We keep hearing the same thing from heavy fabricators: their big frames and rings are welded by hand because no robot cell reaches them. I want us to sell them a gantry welding robot station: a robot arm that covers a large area, with its own welding table. Think 20 a year, to order, and about €180,000 to build. We'll supply the arm's spares ourselves, so don't buy in a complete robot. We're an ordinary heavy-machine builder: machining, forming, cutting, welding and paint in house, and the usual suppliers for castings, forgings, gears, mouldings, rubber, heat treatment and electronics.

It has to weld anywhere in an area 4 m across the bay and 3.5 m along it, and cross that at 18 and 12 m/min. Leave a way in for jobs, 5.5 m wide and 2.5 m high. The table should be at least 2 x 2 m and take jobs of 1 t, spread out, up to 1 m tall. The arm carries 10 kg of torch and sensors. It's MAG on thick plate, up to 450 A, two shifts, indoors, with spatter and grinding dust. Jobs arrive tacked up to 5 mm out of place, and the wire must stay within 0.5 mm of the seam.

All of it but the arm must stay within a bay 10 m wide and 12 m long, with 6.5 m under the crane. Customers' cranes lift 5 t, so no single lift may be heavier. They give us a concrete floor and 400 V three-phase at 63 A. Fitters need to reach everything up there without scaffolding.

## Design

## What has to be covered, and what moves

The work area is 4 x 3.5 m, with jobs up to 1 m tall on a table. I allow 10 t for everything that travels along the bay and 1 t for what travels across it. The pieces sum to 14 t, of which 4 t stay on the floor. The governing cases are the arm stretched level with 10 kg, the cross carriage at either end, and a run into the end stops at full speed.

| Layout | At the brief's limits | Result |
|---|---|---|
| Arm on a floor pedestal | The far corner is 2.7 m from the middle; an arm of this class reaches about 2.2 m | Too short |
| One column with a 5.5 m boom | 9.8 kN at the tip bends the chosen beam section 1.0 mm | Soft, and tips its track |
| Fixed portal, moving table | The job needs its travel again as free floor | Eats the bay |
| Travelling portal, hung arm | The same load at mid-span bends the beam 0.1 mm | Chosen |

A vertical slide could set the height, but the arm can do that itself. Its shoulder is 3,265 mm up. With the torch plumb on the table, the wrist centre is at 1,830 mm and still reaches √(2,069² − 1,435²) ≈ 1,490 mm out from the shoulder. I leave the slide out, with its mass and cables.

## A portal that comes apart for a 5 t crane

The beam is a welded box, 7,280 x 1,200 x 630 mm, with 10 mm webs and top. Walkway, guards and end platform are welded to it at our works. I estimate that lift at 4.4 t. Columns as part of it would pass 5 t, so each column has twenty M20 bolts at either end. Four bolted braces of 250 x 100 x 6 tube stiffen the corners.

Columns are 500 x 1,000 mm boxes of 10 mm plate, deep side along the rails. At peak drive the portal accelerates at 16 kN / 10 t = 1.6 m/s². With 5.5 t on top, each column head sees 4.4 kN and the column bends about 0.03 mm. Rails, wheels and joints will matter more.

The beam is too long to mill cheaply. Its guide rails and rack lie on 5 mm of self-levelling epoxy poured over plain welded seats. The cost aim decides this.

## Keeping two sides 6.8 m apart in step

A drive on one side would skew the portal, and a cross shaft at drive height would block the gap between the legs. Each bogie therefore has its own 2 kW servo, 40:1 gearbox, 90 mm pinion and rack, geared together electronically.

- Need: 10 t x 0.3 m/s² + 1.5 kN rolling drag = 4.5 kN.
- Available: 2 x 2.65 = 5.3 kN rated.
- Speed: 250 mm/s needs 2,120 rpm at the motor, of 4,500.

Wheels are plain, 250 mm in diameter. Track rollers guide each bogie on its own rail head, so each mesh is held locally and the columns flex to take gauge error.

At the end stops, two buffers push with up to 20 kN each. With the centre of mass about 2.8 m above them, that is about 110 kN·m. Weight resists with 98 kN x 0.7 m = 69 kN·m. The portal would lift, so bolted yokes hook under the rail heads with 1 mm of play.

The buffers are hydraulic, with 50 mm of stroke. At full speed the portal brings 312 J, shared unevenly when the carriage is at one end, and a drive still pushing with 8 kN adds 400 J over the stroke. Even with all 312 J on one side, its buffer takes 712 J of the 800 J it is rated for, 14 kN on average. Rubber that peaks at 20 kN averages 10 kN at best, hardly more than the drive's push. The cross buffers have 25 mm of stroke and take 56 J + 3 kN x 25 mm = 131 J, of 150 J. Limit switches trip 30 mm before either.

## Hanging the arm in front of the beam

The carriage runs on two size 35 guides 380 mm apart, with the arm's axis 320 mm ahead of the front one. At full stretch the rear blocks pull up by (9.8 kN x 0.32 m + 1.5 kN·m) / 0.38 m / 2 ≈ 6 kN each. The front ones carry that and half the weight, about 11 kN each, against a 49.5 kN rating. The saddle is 60 mm thick, with milled lands for the blocks.

The front guard crosses the carriage's path. Its middle posts stand on a 120 x 40 tube on two brackets, and the carriage passes 30 mm below.

## Torque, joint by joint

Masses here are estimates: upper arm 39 kg, elbow with feeder 40, forearm 21, wrist 4, tool 10.

| Axis | Needs | Has, rated |
|---|---|---|
| Cross | 1 t x 0.5 m/s² + 0.1 kN = 0.6 kN | 1.0 kN |
| J1 | Vertical axis, inertia only | 1,450 N·m |
| J2 | 9.81 x (39 x 0.49 + 40 x 1.05 + 21 x 1.72 + 4 x 2.07 + 10 x 2.4) ≈ 1,270 N·m | 1,450 N·m |
| J3 | 9.81 x (40 x 0.2 + 21 x 0.79 + 4 x 1.1 + 10 x 1.44) ≈ 430 N·m | 490 N·m |
| J4, J5 | 98 N x 0.34 m + 2 N·m for the wrist ≈ 35 N·m | 70, 40 N·m |
| J6 | Camera off its axis, about 1.4 N·m | 16 N·m |

J1 to J3 use cycloidal reducers with their own main bearings. J4 to J6 use strain wave units with crossed rollers. Two belts in the fork keep the J5 and J6 motors out of the wrist. J2 has 180 N·m to spare, which 11 kg more at the forearm would use up. Iron castings there would add more than that, so the links beyond the shoulder are aluminium.

## Materials and processes for 20 a year

| Pieces | Material | Process | What it asks |
|---|---|---|---|
| Beds, bogies, columns, beam, decks | S235 | Laser-cut plate, sawn flats, welded | Flat pieces; threads where the back is closed |
| Guards, ladder, handrails | S235 tube | Sawn, notched, bent | One bend radius, 63 mm |
| Cabinet and covers | S235 sheet | Laser, folded, welded | Tall cabinet walls as separate flats |
| Arm base, turret | Cast iron | Sand cast, machined | Draft, one core |
| Upper arm to wrist | Aluminium A356 | Sand cast, machined | Feed ribs in the large hubs |
| Wheels; axles and shafts | 42CrMo4; C45 | Turned | Shoulders for pressed parts |
| Motor bell, bearing carrier | 6061-T6 | Turned | Concentric bores |
| Torch insulator | Phenolic laminate | Turned | Sunk screw heads |

Die-casting tools can't pay at this volume. Machining the links from solid wastes most of the block.

## Finding the seam, feeding the arc

A laser camera beside the torch finds seams that are out of place, and steers the torch along them to their end. The power source is rated 500 A, with a water-cooled torch on a collision mount. We buy these with the feeder, servos, reducers, racks, guides, drives and motion controller.

Supply enters the cabinet on the right bogie by a floor chain. From there cables climb inside the right column and reach the carriage by a second chain. Hoses hang in loops down the arm. The torch cable stays outside the wrist, which limits J6 to half a turn each way.

An emergency stop removes drive torque, applies the brakes and kills the arc.

## Building it and getting at it

Anchor the beds, roll the bogies on from the rail ends and bolt the stops. Columns, beam and braces follow. The arm is built on a bench, bolted under the carriage and brought in with it from the front, beneath the guard's low tube. Nothing is welded on site. The arm unplugs at the carriage, rail motors come out through hatches, and the yokes unbolt so a bogie can be jacked. A ladder reaches the walkway; a stair reaches the cabinet.

The guardrails up there and the ladder's gate stand at least 1,100 mm above the deck they guard, as ISO 14122 asks; 960 mm would be 140 mm short. Rungs are 287.5 mm apart, as 345 mm would pass the 300 mm allowed.

## Check against the brief

The model below doesn't yet have the changes asked for here. All of them hold up its release.

| Target | Verdict |
|---|---|
| Area 4 x 3.5 m | Met: the arm's axis alone travels 4.5 x 4 m |
| 18, 12 m/min | Met: 20, 15 m/min |
| Way in 5.5 x 2.5 m | Met: 6.15 m wide below the braces, which start 2.98 m up |
| Table 2 x 2 m, 1 t | Met: 2.5 x 2.3 m; 1 t on one joist gives about 90 MPa, and S235 yields at 235 MPa |
| Jobs 1 m tall | Met at the top: the wrist works 435 mm below the shoulder; low seams beside a tall face to be tested |
| 10 kg tool | To be tested: rated torque covers the static load, but J2, J3 and J5 have only 12 to 14% spare for hoses and cables, whose weight and pull must be worked out first |
| 450 A | Met on rating: 500 A; duty cycle to be confirmed |
| 0.5 mm from the seam | To be tested; estimated sag is 1.2 mm at full stretch, so the camera steers the torch along the whole seam and doesn't only find its start |
| Bay 10 x 12 m, 6.5 m high | Met: 8.8 x 9.2 m swept, without the arm, and 5.9 m high, or about 9.4 m across with the ladder's cage; a fitter on the walkway has only 1.8 m under the crane, so the ladder's gate must open from below only with a key that first locks the crane off and then stays with the fitter, and from the walkway without one; the crane needs a switch for it |
| 5 t lifts | To be weighed; estimate 4.4 t |
| 400 V, 63 A | Met: arc 19 kW, all drives at rated power 12 kW and controls 1 kW give 32 kW / (√3 x 400 V x 0.9) ≈ 51 A, service socket unused. The model also takes shielding gas, 6 bar air, a floor duct for cables and hoses, and a fence with a stop circuit from the site; customers must still be asked for these |
| Our own arm | Met: links, plates and shafts are made to our drawings; motors, reducers, belts and gears are bought singly |
| Two shifts in dust | To be tested; the racks run open and need covers, which aren't in the model yet, and the life of reducers and guides is to be worked out |
| Access without scaffolding | Missed in part: the walkway reaches what stands on the beam, but the wire spool, the arm's base and the J1 motor hang outside the front guard and need a lifting platform. A wheeled stair platform with guardrails must come with the station, for use with the carriage parked beside the table; its height and cost are to be worked out |
| €180,000 | Not costed; epoxy beds, flat plate and sand castings serve it, but every part has to be priced before we offer the station |

Weak spots:

- **Ladder.** It has no cage, and its lowest rung is 890 mm above the floor. Both need changing before sale: a cage, whose way out onto the landing is to be worked out, and steps below that rung, 300 mm apart at most.
- **Cabinet platform.** Its guardrail tops out 830 mm above the deck, and ISO 14122 asks 1,100 mm here too. It must be raised before sale, with a bar halfway up. The stair's handrail is part of it, so the two are to be worked out together.
- **Toe boards.** Only the walkway's rear edge and the landing have them. Elsewhere a tool can slide off under the lowest bar: 200 mm are open at the end platform and 160 mm at the front, above the table. ISO 14122 asks boards at least 100 mm high. The end platform, the walkway's left end and the cabinet's platform must get them before sale. The carriage needs the gap at the front, so tools up there must be tied on, and nobody may stand at the table meanwhile.

design.py (build123d, millimetres) builds the pieces and their assembly, and ends with product, the parts list, where each made piece names the folder of its shop programs. Its other words: bodies: what moves as one, the first standing still; joins: how the copies of a body hold; joints: a tree, each at 0 in the pose drawn; stops: copies that meet at the end of a range; couples: gears, screws, belts and cables; cables: drawn only; order: each copy with the way it comes from, and how far; show: about six seconds of the product at work; stands: false if it is held, hung or bolted down; mounted: what a wall, door or bench holds; slings: cloth or cord fast to two bodies; yearly: how many are made in a year; spec: the ratings, loads, sizes and flows of such a product; drives: what moves each axis; tools: tool points with their payload. Part 1 of 9:

FILE: design.py
"""Rail-travelling gantry arc welding station: two linear axes and an inverted six-axis arm.

x runs along the beam, y along the rails, z up. Tracks, bogies, columns and the cabinet are laid out in a
frame whose X runs along the rail toward the front and whose Y runs along the beam.
"""
import math
from bisect import bisect
from collections import defaultdict, namedtuple
from functools import cache
from itertools import accumulate

from build123d import *


# ---- Standard parts
PITCH = {3: 0.5, 4: 0.7, 5: 0.8, 6: 1, 8: 1.25, 10: 1.5, 12: 1.75, 16: 2, 20: 2.5}  # ISO 261 coarse
CLEAR = {3: 3.4, 4: 4.5, 5: 5.5, 6: 6.6, 8: 9, 10: 11, 12: 13.5, 16: 17.5, 20: 22}  # ISO 273 medium
CAP_HEAD = {3: (5.5, 2.5), 4: (7, 3), 5: (8.5, 4), 6: (10, 5), 8: (13, 6), 10: (16, 8), 12: (18, 10), 16: (24, 14)}  # ISO 4762: head, key
HEX_HEAD = {12: (18, 7.5), 16: (24, 10), 20: (30, 12.5)}  # ISO 4017: across flats, height
BUTTON_HEAD = {3: (5.7, 1.65, 2), 4: (7.6, 2.2, 2.5), 5: (9.5, 2.75, 3), 6: (10.5, 3.3, 4)}  # ISO 7380: head, height, key
WASHER = {6: (6.4, 12, 1.6), 10: (10.5, 20, 2), 12: (13, 24, 2.5)}  # ISO 7089: bore, outside, thickness
LOCK_NUT = {4: (7, 3.2, 5), 8: (13, 6.8, 9.2)}  # ISO 10511: across flats, thread, height
CLINCH_NUT = (11, 4, 8.7, 0.9)  # M6: body and shank, each across and long
SQUEEZE, BEAD = 0.2, 0.7  # of a rubber plug or bush in its hole, a side; a bush's bead behind the wall
FIT = 0.04  # play of a pilot, taken off the shaft
MILLED_FIT = 0.12  # more play for bores that are too large for the boring head
LEAD_IN, RUN_OUT = 0.5, 3  # of a bore; of a thread beyond a stud
EDGE_BREAK = 0.4  # ground on the cut edges that a hand meets, where a plate is too large to tumble; drawn square


def ring(circle, count, start=0):
    """Points spread evenly on a bolt circle."""
    turns = [math.radians(start + 360 * k / count) for k in range(count)]
    return [(circle / 2 * math.cos(t), circle / 2 * math.sin(t)) for t in turns]


def row(pitch, count, middle=0):
    return [middle + pitch * (k - (count - 1) / 2) for k in range(count)]


def grid(xs, ys):
    return [(x, y) for x in xs for y in ys]


def both(*sizes):
    return [side * size for size in sizes for side in (-1, 1)]


def polar(radius, angle):
    return radius * math.cos(math.radians(angle)), radius * math.sin(math.radians(angle))


Servo = namedtuple("Servo", "frame length pilot circle screw shaft reach flange")
SERVO_2000 = Servo(130, 250, 110, 145, 8, 22, 55, 13)  # rail travel, J1, J2
SERVO_1000 = SERVO_2000._replace(length=230)  # J3
SERVO_750 = Servo(80, 150, 70, 90, 5, 19, 35, 8)  # cross travel
SERVO_400 = Servo(60, 136, 50, 70, 4, 14, 30, 7)  # J4
SERVO_200 = Servo(60, 116, 50, 70, 4, 14, 30, 7)  # J5, J6
SERVO_PILOT_H = 3
KEY = {14: (5, 2), 19: (6, 2.5), 22: (6, 2.5), 32: (10, 3)}  # DIN 6885: width, height over the shaft
KEY_FIT, KEY_BACK, PINION_FIT = 0.01, 0.3, 0.02  # play beside a key, over it, and in the bore of a pinion

Gearbox = namedtuple("Gearbox", "size length pilot circle screw shaft reach servo ratio pinion face")
RAIL_GEARBOX = Gearbox(115, 190, 110, 130, 8, 32, 60, SERVO_2000, 40, 90, 31)  # pinion: module 3, 30 teeth
CROSS_GEARBOX = Gearbox(90, 140, 80, 100, 6, 22, 46, SERVO_750, 20, 60, 26)  # pinion: module 2, 30 teeth
GEARBOX_FLANGE, PINION_WEB, PINION_SINK, PINION_HUB_AT, MESH_GAP, WELL_LAND = 30, 5, 9, 6, 0.5, 14

Cycloid = namedtuple("Cycloid", "od pilot circle screw flange below case_z out_z out_d out_circle out_screw servo ratio")
CYCLOID_160 = Cycloid(280, 240, 260, 12, 25, 25, 70, 79, 204, 160, 12, SERVO_2000, 171)  # J1, J2
CYCLOID_60 = Cycloid(190, 160, 175, 8, 20, 22, 46, 54, 130, 100, 10, SERVO_1000, 121)
CYCLOID_SCREWS, MOTOR_SEAT = 12, 100  # screws in each circle; from the case's seat to the motor's
CYCLOID_THREAD = 15  # of the case's screws in the casting

Wave = namedtuple("Wave", "od flange circle screw body depth out_z length bore shaft out_d out_circle out_count out_screw in_d in_circle in_screw ratio")
WAVE_32 = Wave(147, 11, 132, 5, 115, 32.5, 25, 65.5, 36, 44, 97, 72, 12, 5, 54, 45, 4, 80)  # J4
WAVE_20 = Wave(95, 8, 84, 3, 74, 25.5, 19, 51.5, 21, 26, 62, 46, 8, 4, 34, 27.5, 3, 100)  # J5
WAVE_17 = Wave(84, 7, 74, 3, 64, 28.5, 20, 56.5, 19, 24, 54, 40, 12, 3, 32, 25.5, 3, 50)  # J6
WAVE_SCREWS, WAVE_IN_SCREWS, WAVE_STAND, WAVE_PILOT = 12, 6, 4, 3  # the output stands out of the housing, and into its link

Stub = namedtuple("Stub", "d height stud stud_length")
RAIL_BUFFER, CROSS_BUFFER = Stub(75, 180, 12, 37), Stub(50, 90, 10, 28)  # hydraulic: 800 J over 50 mm at 20 kN at most, and 150 J over 25 mm at 12 kN
SENSOR_D, SENSOR_L, SENSOR_GAP = 12, 110, 2  # M12 x 1 inductive switch
CAM_L, CAM_T, CAM_LEAD = 80, 25, 30  # a switch meets its cam so far before the buffer, and opens
PEG = Stub(30, 22, 16, 16)  # the padded stop of J1, J2 and J3; it is short, and a block reaches up to it
Block = namedtuple("Block", "length foot stem height thickness screw pitch")
STOP_BLOCK, ELBOW_BLOCK, BLOCK_THREAD = Block(104, 24, 44, 72, 25, 12, 74), Block(76, 14, 32, 47, 20, 8, 54), 16
EARTH_STUD, RETURN_STUD = Stub(11, 16, 6, 0), Stub(22, 32, 12, 0)  # welded on
Guide = namedtuple("Guide", "bore height")
PACK_GUIDE, TORCH_GUIDE, GUIDE_STUD = Guide(66, 49), Guide(42, 29), (6, 7)  # rings in which the arm's cables slide

# emergency stop station, as sold
STATION_A = 68  # box, square
STATION_H = 53  # box height, without the button
STATION_BASE_H = 27  # height of the grey base
STATION_WALL = 2.5  # wall thickness
STATION_FIX_X = 40  # fixing holes apart, across
STATION_FIX_Y = 54  # fixing holes apart, top to bottom
STATION_FIX = 4.5  # fixing hole
STATION_ENTRY = 20.4  # cable entry hole, top and bottom
STATION_COLLAR = 29.5  # collar diameter
STATION_COLLAR_H = 11  # collar height
STATION_HEAD = 40  # mushroom head diameter
STATION_HEAD_H = 19  # head height
STATION_RISE = 39  # head's top above the lid
STATION_TRAVEL = 5  # travel to the latch
STATION_GUARD = 0  # guard ring height, 0 for none
STATION_SCREWS, STATION_PLATE = grid(both(STATION_FIX_X / 2), both(STATION_FIX_Y / 2)), (80, 80, 6)

# grease nipple, DIN 71412 A
GREASE_NIPPLE_D = 6  # thread, major diameter
GREASE_NIPPLE_DEEP = 5.5  # length of the thread
GREASE_NIPPLE_AF = 7  # hexagon, across flats
GREASE_NIPPLE_BODY = 3  # height of the hexagon
GREASE_NIPPLE_ANGLE = 0  # the head's lean from the thread's axis
GREASE_NIPPLE_Z = 3  # height at which the head's axis leaves the thread's
GREASE_NIPPLE_OUT = 0  # along the head's axis to its foot
GREASE_NIPPLE_HEAD = 6.5  # diameter of the head's bead, which the coupler grips

# ---- Tracks
RAIL_X = 3400  # half the gauge
BED_L, BED_Y, BED_H, BED_T = 5960, 130, 340, 20
BED_FOOT_W, BED_TOP_W, BED_WEB_T = 460, 400, 16
BED_WEB_H = BED_H - 2 * BED_T
BED_RIB_W, BED_RIB_T, BED_RIBS = 182, 12, row(1164, 6)
BED_NOSE_W, BED_NOSE_T, BED_WEB_L = 60, 10, 5900
ANCHOR_D, ANCHORS = 24, grid(row(582, 10), both(170))  # for grouted M20 anchors
SOLE_L, SOLE_W, SOLE_T, SOLES = 160, 260, 25, row(960, 7)
CLIP_Y, CLIP_L, CLIP_W, CLIP_H = 90, 70, 60, 22
RAIL_H, RAIL_HEAD_W, RAIL_HEAD_H, RAIL_FOOT_W, RAIL_FOOT_T, RAIL_WEB_T = 134, 68, 30, 114, 10, 13  # 38 kg/m rail, its head milled for the rollers
RAIL_L, RAIL_LEDGE = 5940, 14
RAIL_FOOT_Z = BED_H + SOLE_T
RAIL_TOP = RAIL_FOOT_Z + RAIL_H
RAIL_STROKE = 4000  # the track rollers stay on the rail while a buffer gives way
PINION_Y = 125  # from the rail's middle
RACK_L, RACK_W, RACK_H, RACK_SCREWS = 4200, 28, 29, row(500, 9)  # one run of butted lengths, a screw in every fourth hole
RACK_Y = PINION_Y + RAIL_GEARBOX.pinion / 2 + MESH_GAP + RACK_W / 2
RACK_SEAT_W, RACK_SEAT_H = 20, 65  # the pinion's tips pass clear of it
STOP_L, STOP_W, STOP_H, STOP_FOOT, STOP_FOOT_T, STOP_BOLTS = 120, 60, 100, (-50, 170), 25, (-28, 146)

# ---- Bogies
BOGIE_L, BOGIE_W, BOGIE_TOP_L, BOGIE_T = 2240, 500, 980, 12
BOGIE_Z, BOGIE_SHOULDER_Z, BOGIE_TOP_Z = 530, 960, 1400
BOGIE_INSIDE = BOGIE_W - 2 * BOGIE_T
BOGIE_SLOPE = math.degrees(math.atan2(BOGIE_TOP_Z - BOGIE_SHOULDER_Z, (BOGIE_L - BOGIE_TOP_L) / 2))
BOGIE_SLOPE_L = math.hypot(BOGIE_TOP_Z - BOGIE_SHOULDER_Z, (BOGIE_L - BOGIE_TOP_L) / 2)
SWEEP_Y, SWEEP_W, SWEEP_H, NOTCH_H = 120, 60, 80, 25  # the tabs beside the rail, and the notch over it
FLANGE_L, FLANGE_W, FLANGE_T, MANHOLE = 1160, 640, 25, (760, 320, 100)
FOOT_SIDE_BOLTS, FOOT_END_BOLTS = grid(row(190, 6), both(287)), grid(both(542), row(130, 4))
BOGIE_CORNER = BOGIE_T * math.tan(math.radians(90 - BOGIE_SLOPE) / 2)  # set-back of the open corner weld
BOGIE_GUSSET, BOGIE_GUSSETS = (60, 90), row(190, 5)
WHEEL_D, WHEEL_W, WHEEL_X, WHEEL_BORE = 250, 90, 700, 65
AXLE_D, AXLE_L, AXLE_COLLAR_D, AXLE_PRESS, AXLE_FIT = 60, 280, 75, 0.08, 0.02
AXLE_Z = RAIL_TOP + WHEEL_D / 2
PILLOW_H, PILLOW_L, PILLOW_W, PILLOW_FOOT, PILLOW_BOLTS, PILLOW_HUB, PILLOW_BODY = 69.8, 241, 70, 25, both(92), 136, 45  # UCP212
PILLOW_RING_D, PILLOW_SHORT, PILLOW_LONG, PILLOW_GRUB, PILLOW_Y = 80, 25.4, 39.7, 31, 95
DECK_Z, DECK_T, WHEEL_SLOT = AXLE_Z + PILLOW_H, 20, (260, 110, 10)
DRIVE_WINDOW, DRIVE_WINDOW_Y, DRIVE_PLATE_L, DRIVE_PLATE_T, DRIVE_BOLTS = (240, 190, 20), 130, 400, 20, grid(both(170), both(200))
RAIL_WELL, RAIL_FLOOR_T, RAIL_FACE_Z = (140, 140, 6), 15, BED_H + RACK_SEAT_H + RAIL_GEARBOX.reach  # sets the gearbox down next to its rack
PILLOW_SCREWS = [(x + dx, y) for x, y in grid(both(WHEEL_X), both(PILLOW_Y)) for dx in PILLOW_BOLTS]
MESH_SLOT, SENSOR_X = 8, 105  # travel of the slots that set a mesh
SWITCH_Y, SWITCH_Z = (BED_TOP_W + CAM_T) / 2, BED_H + RACK_SEAT_H + RACK_H + SENSOR_GAP  # over the cams on the bed's edge
SWITCHES = grid(both(SENSOR_X), [SWITCH_Y])
LUG_X, LUG_W, LUG_H, LUG_T, LUG_REACH = 130, 80, 110, 40, 70
STOP_X = RAIL_STROKE / 2 + LUG_X + LUG_T + RAIL_BUFFER.height
YOKE_X, YOKE_T, YOKE_W, YOKE_DROP, YOKE_PLAY = 850, 20, 160, 59, 1  # hooks under the rail's head; unbolted, it lets the bogie be jacked
YOKE_BOLTS, YOKE_EDGE, BULKHEAD_T = grid(both(130), [570]), 30, 20
SCRAPER_W, SCRAPER_H, SCRAPER_T, SCRAPER_SCREWS = 100, 50, 8, grid(both(30), [10])
ROLLER_D, ROLLER_W, ROLLER_STUD, ROLLER_NECK, ROLLER_RACE = 52, 24, 20, 8, 32  # track roller on a stud
ROLLER_PLAY, ROLLER_STUD_L, ROLLER_PITCH = 0.1, 42, 1.5
ROLLER_COLLAR = (24, 18)  # eccentric, to set the play; drawn centred
ROLLER_Y = (RAIL_HEAD_W + ROLLER_D + ROLLER_PLAY) / 2
HATCH, HATCH_WINDOW, HATCH_SCREWS = (600, 380, 3), (540, 320, 20), grid(row(280, 3), both(175))  # on bogies, beam and top box
ROLLER_PLATE, ROLLER_PLATE_Z = (70, 200, 20), RAIL_TOP + 5
NIPPLE_X, NIPPLE_Z, GREASE_HOLE_D, GREASE_HOLE_Y = 930, 620, 20, 200  # a nipple for each pillow block
CABLE_WINDOW, CABLE_TRAY_L, CABLE_TRAY_W, CABLE_TRAY_H, CABLE_TRAY_T, CABLE_TRAY_Z = (220, 100, 15), 640, 250, 50, 4, 730  # the way into the right bogie

# ---- Columns and braces
COLUMN_W, COLUMN_D, COLUMN_T = 500, 1000, 10
COLUMN_Z, COLUMN_TOP_Z = BOGIE_TOP_Z + 2 * FLANGE_T, 4000
DIAPHRAGM_T, COLUMN_DIAPHRAGMS = 8, (2150, 2850, 3450)
HEAD_L, HEAD_W = 1200, 700
HEAD_BOLTS = grid(both(45, 225, 315, 550), both(300)) + grid(both(550), both(85))
GUSSET_H, GUSSET_W, GUSSET_T, GUSSET_TOE, FACE_GUSSETS, SIDE_GUSSETS = 290, 90, 12, 12, row(170, 3), row(270, 4)
PORT_D, PORT_ZS, BACKING_T = 80, (1850, 3700), 20
COLUMN_STOP_AT, COLUMN_BUSH_AT = (-150, 1650), (-150, 1530)  # on each rear face, in reach from the floor outside the rails
BRACE_SECTION, BRACE_Y, BRACE_Z, BRACE_ANGLE = (250, 100, 6), 400, 3230, 57
BRACE_PLATE_W, BRACE_PLATE_T, BRACE_FOOT_L, BRACE_HEAD_L = 180, 12, 500, 360
BRACE_FOOT_BOLTS, BRACE_HEAD_BOLTS = grid(row(130, 3, -80), both(70)), grid(both(110), both(70))

# ---- Beam
BEAM_L, BEAM_W, BEAM_Z, BEAM_TOP_Z = 7280, 1200, 4050, 4680  # long plates are butt-welded from shorter ones
BEAM_T, BEAM_FLANGE_W, BEAM_FLANGE_T, BEAM_WEB_Y, BEAM_MIDDLE_L = 10, 300, 16, 575, 2280
BEAM_WEB_Z = BEAM_Z + BEAM_FLANGE_T
BEAM_WEB_H = BEAM_TOP_Z - BEAM_T - BEAM_WEB_Z
BEAM_INSIDE = 2 * (BEAM_WEB_Y - BEAM_T)
SOFFIT_L, SOFFIT_T, SOFFIT_Z = 6000, 6, 4170
BEAM_DIAPHRAGMS, BEAM_MANHOLE = row(715, 9), (800, 280, 100)  # the end ones stand under the front guard's brackets
BEAM_DIAPHRAGM_H = BEAM_TOP_Z - BEAM_T - SOFFIT_Z - SOFFIT_T
CABLE_DECK, CABLE_DECK_Z = (2880, 460, 3), SOFFIT_Z + SOFFIT_T + (BEAM_DIAPHRAGM_H - BEAM_MANHOLE[1]) / 2  # on the diaphragms' sills
RISER_Y, CLEAT, CLEAT_SCREWS, BEAM_HATCH_AT = -200, (400, 50, 30), grid(both(180), [0]), (3280, -300)  # the cables hang in a cleat under each hatch
PAD_T = BEAM_Z - COLUMN_TOP_Z - FLANGE_T
END_RIB_H, END_RIB_T, END_RIBS, END_LID_T = 574, 12, both(200, 590), 6
END_RIB_W = RAIL_X + HEAD_W / 2 - BEAM_L / 2 - BEAM_T
BRACE_RISE = BEAM_Z - BRACE_PLATE_T - BRACE_Z
BRACE_RUN, BRACE_L = BRACE_RISE / math.tan(math.radians(BRACE_ANGLE)), BRACE_RISE / math.sin(math.radians(BRACE_ANGLE))
BRACE_HEAD_X = RAIL_X - COLUMN_W / 2 - BRACE_PLATE_T - BRACE_RUN
SEAT_W, SEAT_T = 60, 15  # drawn flats, drilled on the welded beam
BEDDING_T = 5  # self-levelling epoxy, poured over the three seats in one dam, takes the place of milling the beam
GUIDE_L, GUIDE_YS, GUIDE_SCREWS = 5200, (-480, -100), row(160, 33)  # a screw in every other hole
GUIDE_W, GUIDE_H, GUIDE_WAIST, GUIDE_SINK = 34, 29, 25, 12  # size 35 profile rail
BLOCK_H, BLOCK_GAP, BLOCK_W, BLOCK_BODY, BLOCK_FLANGE, BLOCK_L, BLOCK_STEEL = 48, 7.5, 100, 68, 18, 112, 80
BLOCK_SCREWS, BLOCK_XS = grid(both(31), both(41)), both(260)
GUIDE_Z = BEAM_TOP_Z + SEAT_T + BEDDING_T
CROSS_STROKE, CROSS_DRIVE = 4500, (-170, -310)  # the pinion's place on the carriage
CROSS_RACK_L, CROSS_RACK_W, CROSS_RACK_H, CROSS_RACK_SCREWS, CROSS_SEAT_W = 4600, 24, 24, row(500, 10), 18
CROSS_RACK_Y = CROSS_DRIVE[1] + CROSS_GEARBOX.pinion / 2 + MESH_GAP + CROSS_RACK_W / 2
CROSS_STOP_H, CROSS_STOP_Y, CROSS_STOP_REACH = 125, -68, 92
CROSS_SWITCH_X, CROSS_SWITCH_Y = 80, -45  # from the pinion, on its side away from the rack
CROSS_SWITCHES, CROSS_SWITCH_Z = grid(both(CROSS_SWITCH_X), [CROSS_SWITCH_Y]), GUIDE_Z + CROSS_RACK_H + SENSOR_GAP

# ---- Energy chains: lower run from the fixed end to the loop, loop radius, the moving end from the fixed one, section
Chain = namedtuple("Chain", "run radius end_x end_z height width")
CROSS_CHAIN, CROSS_CHAIN_AT = Chain(1490, 125, -400, 240, 70, 140), (-300, 100)
FLOOR_CHAIN, FLOOR_CHAIN_AT = Chain(1100, 200, 90, 390, 50, 120), (90, 325)  # behind the right bed
LINK_PITCH, LINK_SIDE, LINK_BAR, CHAIN_END_L, CHAIN_END_T, CHAIN_SCREWS = 90, 2, (40, 2), 50, 3, grid([30], both(35))
FEED_WINDOW, FEED_WINDOW_X = (160, 130, 20), 150
TROUGH, TOW_ARM, TOW_FOOT = (2300, 180, 10), (120, 240, 10), (120, 140, 10)

# ---- Carriage, x from the axis of J1, y from the beam's middle
CARRIAGE_X, ARM_Y, MOUNT_Z = -510, -800, 3980
CARRIAGE_W, CARRIAGE_T, RIB_T = 660, 25, 20
SADDLE_T, LAND_W, LAND_DEPTH = 60, 112, 1  # the plate that carries the arm's moments to the blocks, and its milled lands on them
SADDLE_Z = GUIDE_Z + BLOCK_H - LAND_DEPTH
SADDLE_TOP = SADDLE_Z + SADDLE_T
SADDLE_END, SADDLE_NOSE, SADDLE_FRONT, SADDLE_BACK, APRON_Y = 760, -800, -470, -40, -640
SHELF_FRONT, SHELF_BACK, SHELF_HOLE_D, HOSE_HOLE_D, HOSE_HOLE = -1070, -550, 260, 80, (-260, -715)
SHELF_TOP = MOUNT_Z + CARRIAGE_T
COVER_T, COVER_KNEE_Z, COVER_TOP_Y, COVER_GAP = 2, 4100, -900, 3
COVER_TOP_Z = SADDLE_Z + COVER_T
RIB_X, COVER_TOP_SCREWS, STRIP, STRIP_SCREWS = 320, (-865, -825), (560, 50, 3), row(70, 8)
DRESS_SLOT, DRESS_AT, SILL_D = (140, 380, 15), (100, -570), 30  # the arm's cables lie in this slot of the saddle, and leave over a round sill
SLOT_COVER, SLOT_COVER_SCREWS, SLOT_FLOOR_Y, SLOT_LID_Y = (180, 330, 3), grid(both(80), both(145)), -465, -632  # under it and over it
ARM_SOCKETS_AT = (0, 4460)  # on the apron, where the arm is unplugged
SADDLE_WINDOW, CROSS_PLATE, CROSS_PLATE_SCREWS = (190, 136, 15), (196, 220, 12), grid(both(85), both(88))
CROSS_WELL, CROSS_FLOOR_T, CROSS_FACE_Z = (120, 120, 5), 10, GUIDE_Z - 1 + CROSS_GEARBOX.reach  # sets the gearbox down next to its rack
BOX_X, BOX_Y, BOX_W, BOX_D, BOX_H, BOX_T, BOX_FLANGE = 290, -255, 660, 420, 550, 2, 30
BOX_SCREW_X, BOX_SCREW_YS, BOX_PORT_D, BOX_PORTS = 346, both(90), 50, grid(both(80), (180, 460))
BOX_SOCKET, BOX_SOCKET_AT, BOX_LOCK, BOX_LOCK_AT = (90, 150, 18), (-260, 150), (60, 110, 14), (-15, 330)
BOX_TERMINALS_AT, BOX_SOCKETS_AT = (BOX_X, BOX_Y + 45), (BOX_X - 80, BOX_Y - 45)
SADDLE_EARTH, BOX_EARTH = (BOX_X - 200, BOX_Y + 140), (-250, BOX_D / 2 - BOX_T, 50)
BOX_GLANDS, GLAND_D = ((-90, -120), (130, -120)), 20
TRAY, TRAY_X, TRAY_Y = (560, 370, 8), 970, -290
TRAY_SCREWS, PUMP_AT, REEL_AT, OILER_AT = grid([-245], both(140)), (-150, -60), (20, 0), (190, -60)
TRAY_UNIT_SCREWS = grid([0], both(70))
CHAIN_ARM_W, CHAIN_ARM_T, CHAIN_ARM_X, CHAIN_ARM_YS = 100, 8, -160, (-160, -60, 170)  # its foot's end, its riser and its tip
CHAIN_ARM_SCREWS = grid([CHAIN_ARM_X + x for x in both(28)], [-130])

# ---- Walkway, end platform and guards
WALK_L, WALK_W, WALK_T, WALK_X = 2425, 1500, 5, 145  # three plates behind the beam
WALK_BRACKETS, WALK_BRACKET_H, WALK_BRACKET_T, TOE_H = row(1180, 7, 70), 420, 8, 140
WALK_EDGE, WALK_TUBE_YS = (60, 60, 4), (720, 1470)  # from the beam's edge; the outer tube takes the moment of the guard posts
LANDING, LANDING_Z, LANDING_BAR_Z, LANDING_RAIL_Z = (416, 450, 10), 4510, 5080, 5590  # midway between the top rung and the walkway
LANDING_GUSSET, LANDING_GUSSET_XS = (440, 300, 10), (-3645, -3740)
GATE_AXIS, GATE_ZS, GATE_D, GATE_SLEEVE, GATE_PIN, GATE_LUG_T, GATE_SWING = (30, 36), (4970, 5765), 30, (36, 30), 16, 10, 90  # from the gate post
FRAME_SECTION, DECK_PLATE_T = (60, 120, 4), 5
END_DECK_X, END_DECK_W, END_DECK_L, END_DECK_Z, END_GUSSET_H = RAIL_X + HEAD_W / 2, 950, 2700, 4590, 335
END_JOISTS, END_GUSSET_T = (-570, 570, 1320, 2070), 10
POST_D, POST_WALL, BAR_D, BAR_WALL, BEND_R, COPE_BACK = 42, 4, 30, 2.5, 63, 8
GUARD_Z, SIDE_GUARD_Z, MID_BAR_Z, LOW_BAR_Z = 5865, 5780, 5330, 4805  # side rails meet the hoops below their bends; no gap is over 500
GUARD_HALF, GUARD_Y, GUARD_POSTS = (BEAM_L - POST_D) / 2, (BEAM_W - POST_D) / 2, row(728, 9)
SPAN_SECTION, SPAN_Y, SPAN_Z = (120, 40, 4), -599, 4840  # the front guard's low bar spans the carriage's way, so it is a stiff tube
GUARD_BRACKET_T, GUARD_BRACKET_X, GUARD_BRACKET_FOOT, GUARD_BRACKET_LAND = 12, BEAM_DIAPHRAGMS[-1], 75, 10
GUARD_STOP_Z, GUARD_STOP_POST, GUARD_STOP_ASIDE = 5520, 7, 25  # the first stop stands aside from the gate's hinge
REAR_GUARD_Y = GUARD_Y + WALK_W
SIDE_GUARD_L, END_HOOP_W, END_HOOP_X = 1050, 850, 4240
LADDER_X, LADDER_W, LADDER_Y, GRAB_X = -3880, 480, SIDE_GUARD_L - GUARD_Y, -4010
LADDER_FOOT_RUN, GRAB_FOOT_Z, GRAB_FOOT_RUN = 130, 570, 140
LADDER_PLATE, LADDER_FOOT_T, LADDER_PAD_T, LADDER_SCREWS = (130, 60), 10, 12, grid(both(45), [0])  # the ladder unbolts for shipping
LADDER_FOOT_Z, LADDER_KNEE_Z, STILE_TOP_Z, STILE_TURN_Z, GRAB_END_Z, GRAB_APEX_Z = 640, 800, 4500, 5220, 5290, 5550
RUNGS, STANDOFF_ZS, GRAB_LINK_ZS = [890 + 287.5 * k for k in range(13)], (1660, 3560), (2930, 4620)

# ---- Side platform and stair
PLATFORM_X, PLATFORM_W, PLATFORM_FRONT, PLATFORM_D, PLATFORM_Z = 3120, 1590, -2270, 1050, 1030
CHANNEL, CHANNEL_BACK, CHANNEL_FRONT, CHANNEL_MITRE = (200, 75, 9), -750, -2450, 25
PLATFORM_GUSSET, PLATFORM_JOISTS = (800, 220, 12), (30, 570, 1065, 1560)
STAIR_X, STAIR_W, STAIR_RUN, STAIR_CLEAR, STRINGER_W, STRINGER_T = 4320, 680, 800, 40, 190, 6  # it clears the floor to travel
TREAD_D, TREAD_LIP, TREAD_T, TREAD_ZS = 160, 30, 4, (835, 640, 445, 250, 75)
HANDRAIL_APEX_Z, HANDRAIL_KNEE_Z, HANDRAIL_FOOT_Z, HANDRAIL_RUN = 2080, 920, 120, 730
HANDRAIL_BACK, BALUSTER_RUN, BALUSTER_FOOT_Z, STAIR_FOOT = 45, 395, 520, (280, 80)
BACK_HOOP_Z, BACK_HOOP_W, PLATFORM_RAIL_Z, PLATFORM_BAR_Z, FRONT_WING_L, BACK_WING_L = 1990, 980, 1840, 1170, 280, 560
PLATFORM_RAIL_L, BACK_BAR_Z = 980, 1890

# ---- Control cabinet: X to the right of who faces the door, Y inward. Tall walls are welded flats, as the brake is 1250 long
CABINET_AT, CABINET_W, CABINET_D, CABINET_H, CABINET_T = (3150, -1795), 850, 460, 1540, 3
OPENING_W, OPENING_H, DOOR_W, DOOR_H, DOOR_Z, GASKET_T = 750, 1400, 800, 1460, 800, 5
CABINET_SCREWS, ENTRY, ENTRY_X = grid(both(340), both(130)), (120, 200, 20), -120
Lane = namedtuple("Lane", "at d")  # a cable's place across the entry, the right bogie and its column
CONTROL_LANE, STOP_LANE, TRUNK_LANE, WELDER_LANE, RIGHT_MOTOR_LANE, LEFT_MOTOR_LANE = Lane(-88, 6), Lane(-78, 7), Lane(-55, 32), Lane(-25, 22), Lane(-6, 11), Lane(8, 11)
RIGHT_SWITCH_LANE, LEFT_SWITCH_LANE, CLEANER_LANE, RETURN_LANE, GAS_LANE, AIR_LANE = Lane(19, 6), Lane(28, 6), Lane(37, 6), Lane(56, 25), Lane(78, 12), Lane(92, 10)
RISER_LANES = (CONTROL_LANE, STOP_LANE, TRUNK_LANE, WELDER_LANE, LEFT_MOTOR_LANE, LEFT_SWITCH_LANE, CLEANER_LANE, RETURN_LANE, GAS_LANE, AIR_LANE)
MAINS_LANE, BOND_LANE, CELL_LANE, PLATFORM_LANE, ENTRY_ROWS = Lane(-20, 28), Lane(30, 6), Lane(10, 9), Lane(50, 7), (-20, 35)
ROOF_LAP, ROOF_LIP, ROOF_RISE, ROOF_FLAT = 25, 30, 50, 200
BAIL_D, BAIL_SPAN, BAIL_LEG, BAIL_APEX, BAIL_RADII = 12, 600, 25, 150, (24, 600, 24)
HINGE_D, HINGE_L, HINGE_PIN, HINGE_NOSE, HINGE_ZS = 16, 80, 9, 9, (-550, 0, 550)
METER, METER_CUT, METERS, METER_SCREWS = 156, 138, grid(both(158), [535]), grid([0], both(73))
BUTTON_D, BUTTON_HOLE, BUTTON_XS, BUTTON_ZS = 22, 22.5, row(110, 5, -35), (360, 290, 220)  # IEC 60947-5-1
DOOR_SWING, GASKET_FREE = 169, 7  # the door squeezes its gasket
LATCH_AT, LATCH_CAM, LATCH_SQUARE, PANEL_NUT = (320, 30), 75, 8, (27, 5)
LATCH_W, LATCH_LAND, LATCH_RAMP = 24, 0.5, 22
STIFFENER, STIFFENER_L, STIFFENER_X = (30, 30, 3), 1300, 270  # carries the latch's pull to the door's corners
BACK_PLATE, BACK_RAIL, BACK_SCREWS = (720, 1360, 5), (30, 10), grid(both(340), row(640, 3))
REAR_SCREW_X, REAR_SCREW_ZS = CABINET_W / 2 - CABINET_T - BACK_RAIL[0] / 2, row(640, 3)
Device = namedtuple("Device", "width height depth places")  # on the back plate
BREAKERS = Device(200, 90, 75, [(-200, 580)])
MAIN_SWITCH = Device(70, 90, 75, [(18, 330)])  # worked from behind, where the operator stands
CONTACTOR = Device(70, 90, 120, [(-35, 580), (45, 580)])
SAFETY_RELAY = Device(45, 100, 115, [(112, 580)])
SUPPLY = Device(150, 110, 60, [(230, 580)])
CONTROLLER = Device(260, 160, 120, [(-170, 330)])
LARGE_DRIVE = Device(90, 200, 190, grid(row(120, 5), [20]))
SMALL_DRIVE = Device(55, 170, 150, grid(row(80, 4, -150), [-260]))
MAINS_FILTER = Device(70, 200, 90, [(60, -270)])
TRANSFORMER = Device(180, 170, 150, [(220, -270)])
DRIVE_BREAKERS = Device(490, 70, 75, [(0, -425)])
TERMINALS = Device(560, 50, 45, [(0, -550)])
MOTOR_SOCKETS, SOCKET_D, SOCKET_XS = Device(320, 70, 70, [(-20, -628)]), 26, row(34, 9)  # M23 hybrid plugs
DUCT = Device(620, 40, 60, grid([0], (470, 190, -492)))
DEVICE_EAR, EAR_T = 16, 3
SWITCH_PLATE, SWITCH_SHAFT, SWITCH_HOLE_D = (66, 90, 34), 8, 14  # the main switch's handle
PENDANT, PENDANT_AT, HOLDER_H, HOLDER_T, PENDANT_SCREWS = (280, 210, 55), (-150, 30), 70, 4, grid(both(155), [35])  # in a pocket on the back
PENDANT_SOCKET_AT, PLATE_EARTH_AT, REAR_EARTH_AT = (-170, -740), (-260, -628), (-260, -740)
BOARD_CHANNELS, BOARD_SUPPLY, BOARD_SIGNALS, BOARD_OUT_Y, BOARD_PLUG_H = row(21, 9), (-78.5, 38), (0, 36), -38, 10
BOARD, BOARD_AT, BOARD_HOLES, STANDOFF_H = (200, 90, 1.6), (160, 330), grid(both(31.5, 95), both(40)), 12  # switches the nine brakes
FAN, FAN_T, FAN_HOLE, FAN_SCREWS, FAN_Z, VENT_Z = 120, 38, 114, grid(both(52.5), both(52.5)), 1300, 250  # in the far side
VENT_SLOT, VENT_SLOTS = (6, 84), row(12, 8)

# ---- Welding equipment and table
WELDER_AT, WELDER_W, WELDER_D, COOLER_H, WELDER_H, PLINTH_T = (1710, 660), 440, 700, 300, 680, 10
WELDER_SCREWS = grid(both(240), both(280))
CLEANER_AT, CLEANER_PAD, CLEANER_SCREWS = (-135, 1560), (220, 130, 15), grid((-90, -30), both(42))
TABLE_AT, TABLE_TURN, TABLE_L, TABLE_W, TABLE_H, TABLE_T = (0, -700), -12, 2500, 2300, 940, 10
LEG_SECTION, LEG_INSET, FOOT_W, FOOT_T, STRETCHER_Z = (120, 120, 5), 70, 170, 15, 250
TABLE_RAIL, TABLE_JOISTS = (80, 120, 5), row(TABLE_W / 4, 3)
CLAMP_HOLE_D, CLAMP_HOLES, TABLE_STOP_Z = 22, grid(row(200, 11), both(170, 370)), 750  # for the pins of welding clamps
WORK_AT, WORK_PLATE, WORK_RING, REST = ((-545, -320), (225, -490)), (640, 25), (580, 10, 95), (200, 80, 60)
REST_R, REST_TURNS = 280, (-90, 30, 150)

J1_POSE, J2_POSE, J3_POSE, J5_POSE = 45, -8, 5, 87
J1_RANGE, J2_RANGE, J3_RANGE, J4_RANGE, J5_RANGE, J6_RANGE = (-165, 165), (-90, 150), (-90, 80), (-170, 170), (-130, 130), (-360, 360)
J1_FACE_Z, J2_OUT, J2_Z, UPPER_ARM_L, ELBOW_OFFSET, FOREARM_L = 3680, 175, 3265, 970, 250, 1070
ARM_FACE = 94  # the reducers' outputs, sideways from the arm's plane
CAST_FILLET = 4
FEED_RIB_T, FEED_RIB_BACK, FEED_RIBS = 24, 2, (90, 270)  # inside a hub, clear of its mouth; they feed its lower ring as it freezes
RECESS = 4  # depth of the pilot that takes a cycloidal output
J1_PEG_R, J2_PEG_R, J3_PEG_R, J2_PEG_LEAD, J3_PEG_LEAD = 175, 154, 107, 16, 19
GAUGE_D, GAUGE_DEPTH = 7, 7  # reamed holes in the two links of each joint; a gauge enters both at the joint's zero
J1_GAUGE, J2_GAUGE, J3_GAUGE = (185, 135), (J2_PEG_R, 20), (J3_PEG_R, 155)  # along the axis: radius and angle
J4_GAUGE, J5_GAUGE, J6_GAUGE = (10, 5), (66, 35), 4  # across the axis: from the barrel's mouth and the reducer's face; on fork and wrist; on the flange

# base, about the seat of its reducer
J1_SEAT_Z = J1_FACE_Z + CYCLOID_160.out_z
BASE_TOP, BASE_SKIRT, BASE_R, BASE_SKIRT_R, BASE_WALL = MOUNT_Z - J1_SEAT_Z, -71, 236, 226, 12
BASE_RIM_R, BASE_RIM_T, BASE_FLOOR_T, BASE_PAD_R, BASE_BOLTS = 188, 36, 22, 195, ring(420, 8, 22.5)
BASE_DOWELS = grid(both(210), [0])  # locate it under the shelf
TOWER_R, TOWER_TOP_R, TOWER_KNEE, TOWER_WALL = 148, 100, 45, 20
TURRET_PLATE_D, TURRET_PLATE_T = 470, 30
TURRET_PLATE_Z = J1_FACE_Z + RECESS - TURRET_PLATE_T

# Rows: x along the link, y0 to y1 across, z0 to z1 sideways, fullness, parting.
# turret, about J2: x up, y forward
TURRET_TOP, TURRET_PARTING, TURRET_WALL = TURRET_PLATE_Z - J2_Z, -35, 13
J2_SEAT = ARM_FACE - CYCLOID_160.out_z
TURRET_ROWS = [(*r, 4, TURRET_PARTING) for r in (
    (-182, -182, 182, -78, 8), (20, -180, 180, -78, 8), (110, -146, 146, -78, 8), (200, -100, 96, -82, 10),
    (280, -84, 56, -92, 26), (340, -82, 46, -102, 40), (TURRET_TOP + 10, -82, 46, -108, 46))]
TURRET_ENDS = dict(start=182)
TURRET_BOSS_R, MOTOR_BOSS_R, NECK_FLANGE_T, NECK_AT, NECK_HOLE_D = 171, 100, 30, (-18, -30), 40
NECK_SCREWS, NECK_DOWELS, NECK_DOWEL, FORK_DOWEL = grid(both(36), row(48, 3)), grid([0], both(52)), 10, 6

# upper arm, about J2: x toward the elbow, y backward
UPPER_PARTING, UPPER_WALL, UPPER_CAP_Z, UPPER_FLOOR_Z = 165, 9, 232, 117
UPPER_ROWS = [(*r, n, UPPER_PARTING) for *r, n in (
    (-142, -142, 142, 102, 226, 4), (15, -141, 141, 102, 226, 4), (110, -112, 108, 104, 226, 3.6), (200, -84, 72, 108, 222, 3),
    (300, -82, 56, 112, 218, 2.8), (480, -86, 48, 113, 217, 2.8), (660, -78, 56, 113, 217, 2.8), (790, -78, 74, 110, 218, 3),
    (890, -104, 104, 104, 222, 3.6), (965, -116, 116, 102, 226, 4), (1086, -116, 116, 102, 226, 4))]
UPPER_ENDS = dict(start=142, end=116)
Hub = namedtuple("Hub", "x reducer boss_r opening gauge")
SHOULDER_HUB, ELBOW_HUB = Hub(0, CYCLOID_160, 120, 196, J2_GAUGE), Hub(UPPER_ARM_L, CYCLOID_60, 88, 134, J3_GAUGE)
UPPER_GUIDES, UPPER_GUIDE_Z = ((480, -19), (660, -11)), 217  # on the crest of the far side
CAP_T, CAP_SCREWS, CAP_EDGE, PEG_BOSS_R = 3, 6, 11, 18

# elbow, about J3: x toward the forearm's axis, y backward
J3_SEAT, ELBOW_WALL = ARM_FACE - CYCLOID_60.out_z, 9
ELBOW_ROWS = [(*r, 4, 0) for r in (
    (-135, -135, 135, -52, 33), (12, -138, 134, -52, 33), (80, -168, 108, -52, 33), (125, -194, 56, -54, 34),
    (170, -208, 22, -57, 41), (250, -212, 12, -62, 56))]
ELBOW_ENDS = dict(start=135)
ELBOW_BOSS_R, ELBOW_MOTOR_R = 126, 92
ELBOW_MOTOR_T, ELBOW_RIB_FOOT = 20, 55  # the motor's seat, and the radius at which the feed ribs stand on it
J4_SEAT, BARREL_FRONT, BARREL_BACK, BARREL_R, BARREL_BACK_R, BARREL_END_T = 210, 230, -30, 92, 84, 20  # along the forearm
BARREL_ROOM_DS, BARREL_PILOT_L = (136, 156, 152), 30  # back, middle and front: the wall thickens toward both fed ends
BARREL_MOUTH_D, BARREL_HOLE_D, FEEDER_PLATE_SCREWS, HARNESS_HOLE_D, ELBOW_HARNESS = 150, 104, ring(136, 4, 45), 24, 85
BELL_D, BELL_FLANGE, BELL_L, BELL_FLOOR, BELL_ROOM_D = 121, 8, 83, 10, 100
J4_HUB_D, J4_HUB_T, J4_HUB_LIP, J4_HUB_BOSS, J4_HUB_L = 62, 7, 3, 30, 36

# forearm, from the output of J4; fork and wrist, about J5
J4_FACE, FORK_L = J4_SEAT + WAVE_32.out_z, 400
TUBE_L = FOREARM_L - FORK_L - J4_FACE
TUBE_ROOT_R, TUBE_WAIST, TUBE_END_R, TUBE_WALL = 91, (75, 200), 69, 9
TUBE_ROOT_T, TUBE_END_T, TUBE_ROOT_HOLE, TUBE_END_HOLE, TUBE_HARNESS = 13, 25, 50, 96, 210
TUBE_GUIDE, TUBE_GUIDE_R, TUBE_GROMMET_R, BARREL_GROMMET_R = 365, 70.8, 74.8, 92
FORK_R, FORK_SIDE, FORK_GAP, FORK_THROAT, FORK_SHOULDER, DRAFT = 76, 96, 51, -185, 28, 1.5
FORK_WALL, FORK_BACK_T, FORK_POCKET_R, CHEEK_Z, MOTOR_PAD_Z, FORK_POCKET_END, FORK_WINDOW = 10, 15, 58, 58, 81, -362, 34
FORK_HAUNCH = (7, 14)  # round the back wall of the motor room; it feeds both shoulders as they freeze
FORK_SCREWS, FORK_DOWELS, ACCESS_D, FORK_HOLE_D = grid(both(47), both(32)), grid([0], both(57)), 15, 60
BELT_COVER_END, BELT_COVER_R, BELT_COVER_T, DOME_R, DOME_H, DOME_WALL, DOME_EDGE = -370, 72, 5, 48, 23, 4, 6
BELT_COVER_SCREWS = grid((-345, -230, -115, 0), both(65))
J5_MOTOR_X, J6_MOTOR_X, MOTOR_PLATE, MOTOR_PLATE_SCREWS = -230, -305, (68, 108, 5), grid(both(20), both(45))
BELT_PITCH, BELT_W, BELT_LAND, BELT_BACK, BELT_TOOTH = 5, 9, 0.57, 1.17, ((0.8, 1.8), (1.5, 0))  # HTD 5M
PULLEY_TEETH, PULLEY_W, PULLEY_RIM, PULLEY_HUB, PULLEY_GROOVE = 28, 13, (50, 1.2), (26, 10), (3.25, 2.16)
PULLEY_R = PULLEY_TEETH * BELT_PITCH / math.tau
WRIST_R, WRIST_SIDE, WRIST_ROOM_R, WRIST_FLOOR, WRIST_ROOF, WRIST_BORE, WRIST_SHAFT_HOLE = 58, 47, 48, 7, 7, 58, 30
NOSE_R, NOSE_L, NOSE_MOUTH_D, J6_SEAT, J6_CLOCK = 46.5, 126, 85, 95, 15
GREASE_PORT_Z = 20  # filler and vent of the mitres' room, which sealed bearings, a blind pulley and a blind gear close
J5_SEAT = -WRIST_SIDE - WAVE_20.out_z
PULLEY_Z = WAVE_20.length - WAVE_20.out_z - 1 - J5_SEAT
TRUNNION_D, TRUNNION_T, TRUNNION_PILOT, TRUNNION_END, TRUNNION_SCREWS = 72, 5, 4, 80, ring(66, 6)
SUPPORT_BEARING, SUPPORT_Z, CARRIER_Z, CARRIER_T = (35, 47, 7), 59, 56, 11  # 6807
SUPPORT_FLOAT = 0.8  # its outer ring slides in the carrier, as the J5 unit locates the wrist
SHAFT_BEARING, SHAFT_BEARING_ZS, SHAFT_COLLAR_D, CROSS_SHAFT_END, SHAFT_FLAT, PRESS = (12, 24, 6), (46, 74), 15.5, 24, 0.8, 0.02  # 6901
SHAFT_BEARING_FIT = 0.01  # the outer rings slide into H7 seats
BEVEL_MODULE, BEVEL_TEETH, BEVEL_FACE, BEVEL_BACKLASH, BEVEL_SCREW_Z, BEVEL_FLOOR = 1.5, 36, 10, 0.15, 37, 8

# tool, along J6 from the wrist's centre
J6_FACE, TOOL_FLANGE_T, TOOL_SKIRT = J6_SEAT + WAVE_17.out_z, 16, (82, 10)
TOOL_D, TOOL_BORE, TOOL_PIN, TOOL_SCREWS, TOOL_PIN_AT = 50, 25, 6, ring(40, 4, 45), (20, 0)  # ISO 9409-1-40-4-M6
TOOL_FIXINGS = [polar(WAVE_17.out_circle / 2, a) for a in (75, 105, 165, 195, 255, 285)]  # the output's holes that the tool's pattern leaves free
INSULATOR_D, INSULATOR_T, INSULATOR_PILOT, INSULATOR_SINK, MOUNT_SCREWS = 146, 30, 4, 23, ring(122, 4, 45)
INSULATOR_HUB = (90, 14)  # it keeps the disc clear of the fork at the ends of J5
MOUNT_AT = J6_FACE + TOOL_FLANGE_T + INSULATOR_T
MOUNT_D, MOUNT_FOOT, HOLDER_AT, HOLDER_D, COLLAR_AT, COLLAR_D, NECK_START, NECK_D, NOZZLE_AT, TORCH_L = 145, 14, 256, 124, 353, 80, 416, 44, 825, 890
HOLDER_FLAT, HOLDER_SCREWS, CAMERA, CAMERA_AT, CAMERA_SCREWS, CAMERA_BRACKET = 56, (275, 305), (135, 80, 156), 325, (435, 465), (220, 50, 6)
INLET_AT, INLET_LEAN, INLET_TURN, INLET_D, INLET_REACH = 390, 35, -70, 30, (70, 165)  # the cable meets the torch's axis at a flat angle

# dress: brackets under the turret plate (forward, height), spool and feeder
BRACKET_T = 12
BRACKET_TOP = TURRET_PLATE_Z - BRACKET_T
HARNESS_Y, HARNESS_FOOT, HARNESS_FOOT_AT, HARNESS_SCREWS = -135, (180, 80), (-30, -163), grid(both(60), [-10])
HARNESS_OUTLINE = ((-255, BRACKET_TOP), (85, BRACKET_TOP), (85, 3520), (150, 3400), (-20, 3380), (-50, 3420), (-110, 3420), (-110, 3140),
                   (-45, 3110), (-100, 2970), (-400, 3075), (-420, 3195), (-255, 3175))
HARNESS_WINDOW, HARNESS_WINDOW_AT, HARNESS_GUIDE = (160, 40, 18), (-260, 3110), (-80, 3090)
SPOOL_Y, SPOOL_AT, SPOOL_D, SPOOL_W, SPOOL_FOOT, SPOOL_FOOT_AT, SPOOL_SCREWS = 325, (200, 3240), 300, 100, (110, 210), (55, 235), grid(both(30), [-65])
SPOOL_OUTLINE = ((10, BRACKET_TOP), (100, BRACKET_TOP), (255, 3260), (255, 2975), (195, 2975), (145, 3200))
SPOOL_STUD, WIRE_GUIDE_AT, WIRE_GUIDE_SCREWS = 12, (225, 3030), grid(both(22), [18])
FEEDER, FEEDER_AT, FEEDER_FOOT, FEEDER_PLATE_T = (215, 220, 220), (10, -85), 10, 6
FEEDER_PLATE_OUTLINE = ((-70, 70), (70, 70), (100, -80), (100, -200), (-95, -200), (-95, -80), (-70, -60))
FEEDER_MOTOR, FEEDER_SCREWS = (0, -142, 92, 215), grid((-72, 76), (-170, -125))  # its motor: place, diameter, length

WIRE_AT, HOSE_AT, FEEDER_PORT = (-62, -92), (40, -85), (28, 25)  # the wire runs straight through the feeder; a port across and long


# ======== Modelling helpers
X, Y, Z = Vector(1, 0, 0), Vector(0, 1, 0), Vector(0, 0, 1)
UP, DOWN = (Align.CENTER, Align.CENTER, Align.MIN), (Align.CENTER, Align.CENTER, Align.MAX)


def lift(points, z):
    return [(x, y, z) for x, y in points]


def shift(points, by):
    return [(x + by[0], y + by[1]) for x, y in points]


def sink(diameter, depth):
    """A flat-bottomed hole down from each active location."""
    Cylinder(diameter / 2, depth, align=DOWN, mode=Mode.SUBTRACT)


def tap(size, depth):
    """A blind thread down from each active location, drilled three pitches deeper."""
    sink(size, depth)
    sink(size - PITCH[size], depth + 3 * PITCH[size])


def post(diameter, start, end, mode=Mode.ADD):
    """A cylinder along z at each active location."""
    with Locations((0, 0, min(start, end))):
        Cylinder(diameter / 2, abs(end - start), align=UP, mode=mode)


def block(width, depth, start, end, corner=0, mode=Mode.ADD):
    """A box along z at each active location, its upright edges rounded."""
    with BuildPart(mode=Mode.PRIVATE) as shape:
        with BuildSketch(Plane.XY.offset(min(start, end))):
            RectangleRounded(width, depth, corner) if corner else Rectangle(width, depth)
        extrude(amount=abs(end - start))
    add(shape.part, mode=mode)


def keyed(shaft, start, end, play=None, mode=Mode.ADD):
    """A shaft with its key toward +x, or with play the bore that takes it: close on the key's flanks, free over its back."""
    width, height = KEY[shaft]
    reach, width = (shaft / 2 + height, width) if play is None else (shaft / 2 + height + KEY_BACK, width + KEY_FIT)
    post(shaft + (play or 0), start, end, mode)
    with Locations((reach / 2, 0)):
        block(reach, width, start, end, mode=mode)


def turned(*profile):
    """The solid of a closed (radius, z) outline; a third number rounds that corner."""
    with BuildPart() as part:
        with BuildSketch(Plane.XZ) as outline:
            Polygon(*[corner[:2] for corner in profile], align=None)
            for *corner, radius in [corner for corner in profile if len(corner) > 2]:
                fillet(outline.vertices().sort_by_distance(corner)[0], radius)
        revolve()
    return part.part


def plate(outline, thickness, holes=(), windows=(), slots=()):
    """A flat piece on z = 0. outline: (length, width) about the origin, or corners. holes: (diameter, points);
    windows: ((length, width, radius), points); slots: (width, travel, angle, points)."""
    with BuildPart() as part:
        with BuildSketch():
            if len(outline) == 2:
                Rectangle(*outline)
            else:
                area = sum(a[0] * b[1] - a[1] * b[0] for a, b in zip(outline, [*outline[1:], outline[0]]))
                Polygon(*(outline if area > 0 else outline[::-1]), align=None)
            for size, points in windows:
                with Locations(*points):
                    RectangleRounded(*size, mode=Mode.SUBTRACT)
            for width, travel, angle, points in slots:
                with Locations(*points):
                    SlotCenterToCenter(travel, width, rotation=angle, mode=Mode.SUBTRACT)
        extrude(amount=thickness)
        for diameter, points in holes:
            with Locations(*lift(points, thickness)):
                sink(diameter, thickness)
    return part.part


def mirrored(half):
    """The corners of an outline that is symmetric about the y axis, from those right of it."""
    return [*half, *[(-x, y) for x, y in reversed(half)]]


def mitred(length, start, end):
    """Trims the active part, which lies along x about the origin, by two mitres about z."""
    for side, angle in ((-1, start), (1, end)):
        split(bisect_by=Plane((side * length / 2, 0, 0), z_dir=-side * Vector(1, -math.tan(math.radians(angle)), 0)))


def hollow_section(section, length, mitres=(0, 0)):
    """Rectangular tube along x about the origin; section: size along y, along z, wall."""
    width, height, wall = section
    with BuildPart() as part:
        with BuildSketch(Plane.YZ):
            RectangleRounded(width, height, 2 * wall)
            RectangleRounded(width - 2 * wall, height - 2 * wall, wall, mode=Mode.SUBTRACT)
        extrude(amount=length / 2 + 2 * width * any(mitres), both=True)
        if any(mitres):
            mitred(length, *mitres)
    return part.part


def channel(length, mitre=0):
    """Channel along x about the origin, its back on z = 0."""
    width, height, wall = CHANNEL
    with BuildPart() as part:
        with BuildSketch(Plane.YZ):
            Rectangle(width, height, align=(Align.CENTER, Align.MIN))
            with Locations((0, wall)):
                Rectangle(width - 2 * wall, height, align=(Align.CENTER, Align.MIN), mode=Mode.SUBTRACT)
        extrude(amount=length / 2 + width, both=True)
        mitred(length, 0, mitre)
    return part.part


TUBE_WALLS = {POST_D: POST_WALL, BAR_D: BAR_WALL}


def pipe(diameter, length, start=0, end=0, bars=(), lean=0):
    """Round tube up z. start, end: the tube along x to which that end is coped (the top one leaning); bars: heights at which a bar passes."""
    with BuildPart() as part:
        Cylinder(diameter / 2, length, align=UP)
        Cylinder(diameter / 2 - TUBE_WALLS[diameter], length, align=UP, mode=Mode.SUBTRACT)
        for across, z, angle in [(start, 0, 0), (end, length, lean), *[(BAR_D, z, 0) for z in bars]]:
            if across:
                with Locations((0, 0, z)):
                    Cylinder(across / 2, 4 * diameter, rotation=(0, 90 - angle, 0), mode=Mode.SUBTRACT)
    return part.part


def bent_pipe(corners, cope=False):
    """Handrail tube through (x, z) corners; cope: its last, level run ends on an upright post."""
    with BuildPart() as part:
        with BuildLine(Plane.XZ) as path:
            FilletPolyline(*corners, radius=BEND_R)
        (x0, z0), (x1, z1) = corners[:2]
        with BuildSketch(Plane((x0, 0, z0), x_dir=Y, z_dir=(x1 - x0, 0, z1 - z0))):
            Circle(POST_D / 2)
            Circle(POST_D / 2 - POST_WALL, mode=Mode.SUBTRACT)
        sweep(path=path.wire())
        if cope:
            with Locations((corners[-1][0], 0, corners[-1][1])):
                Cylinder(POST_D / 2, 2 * POST_D, mode=Mode.SUBTRACT)
                Box(2 * COPE_BACK, 2 * POST_D, 2 * POST_D, mode=Mode.SUBTRACT)
    return part.part
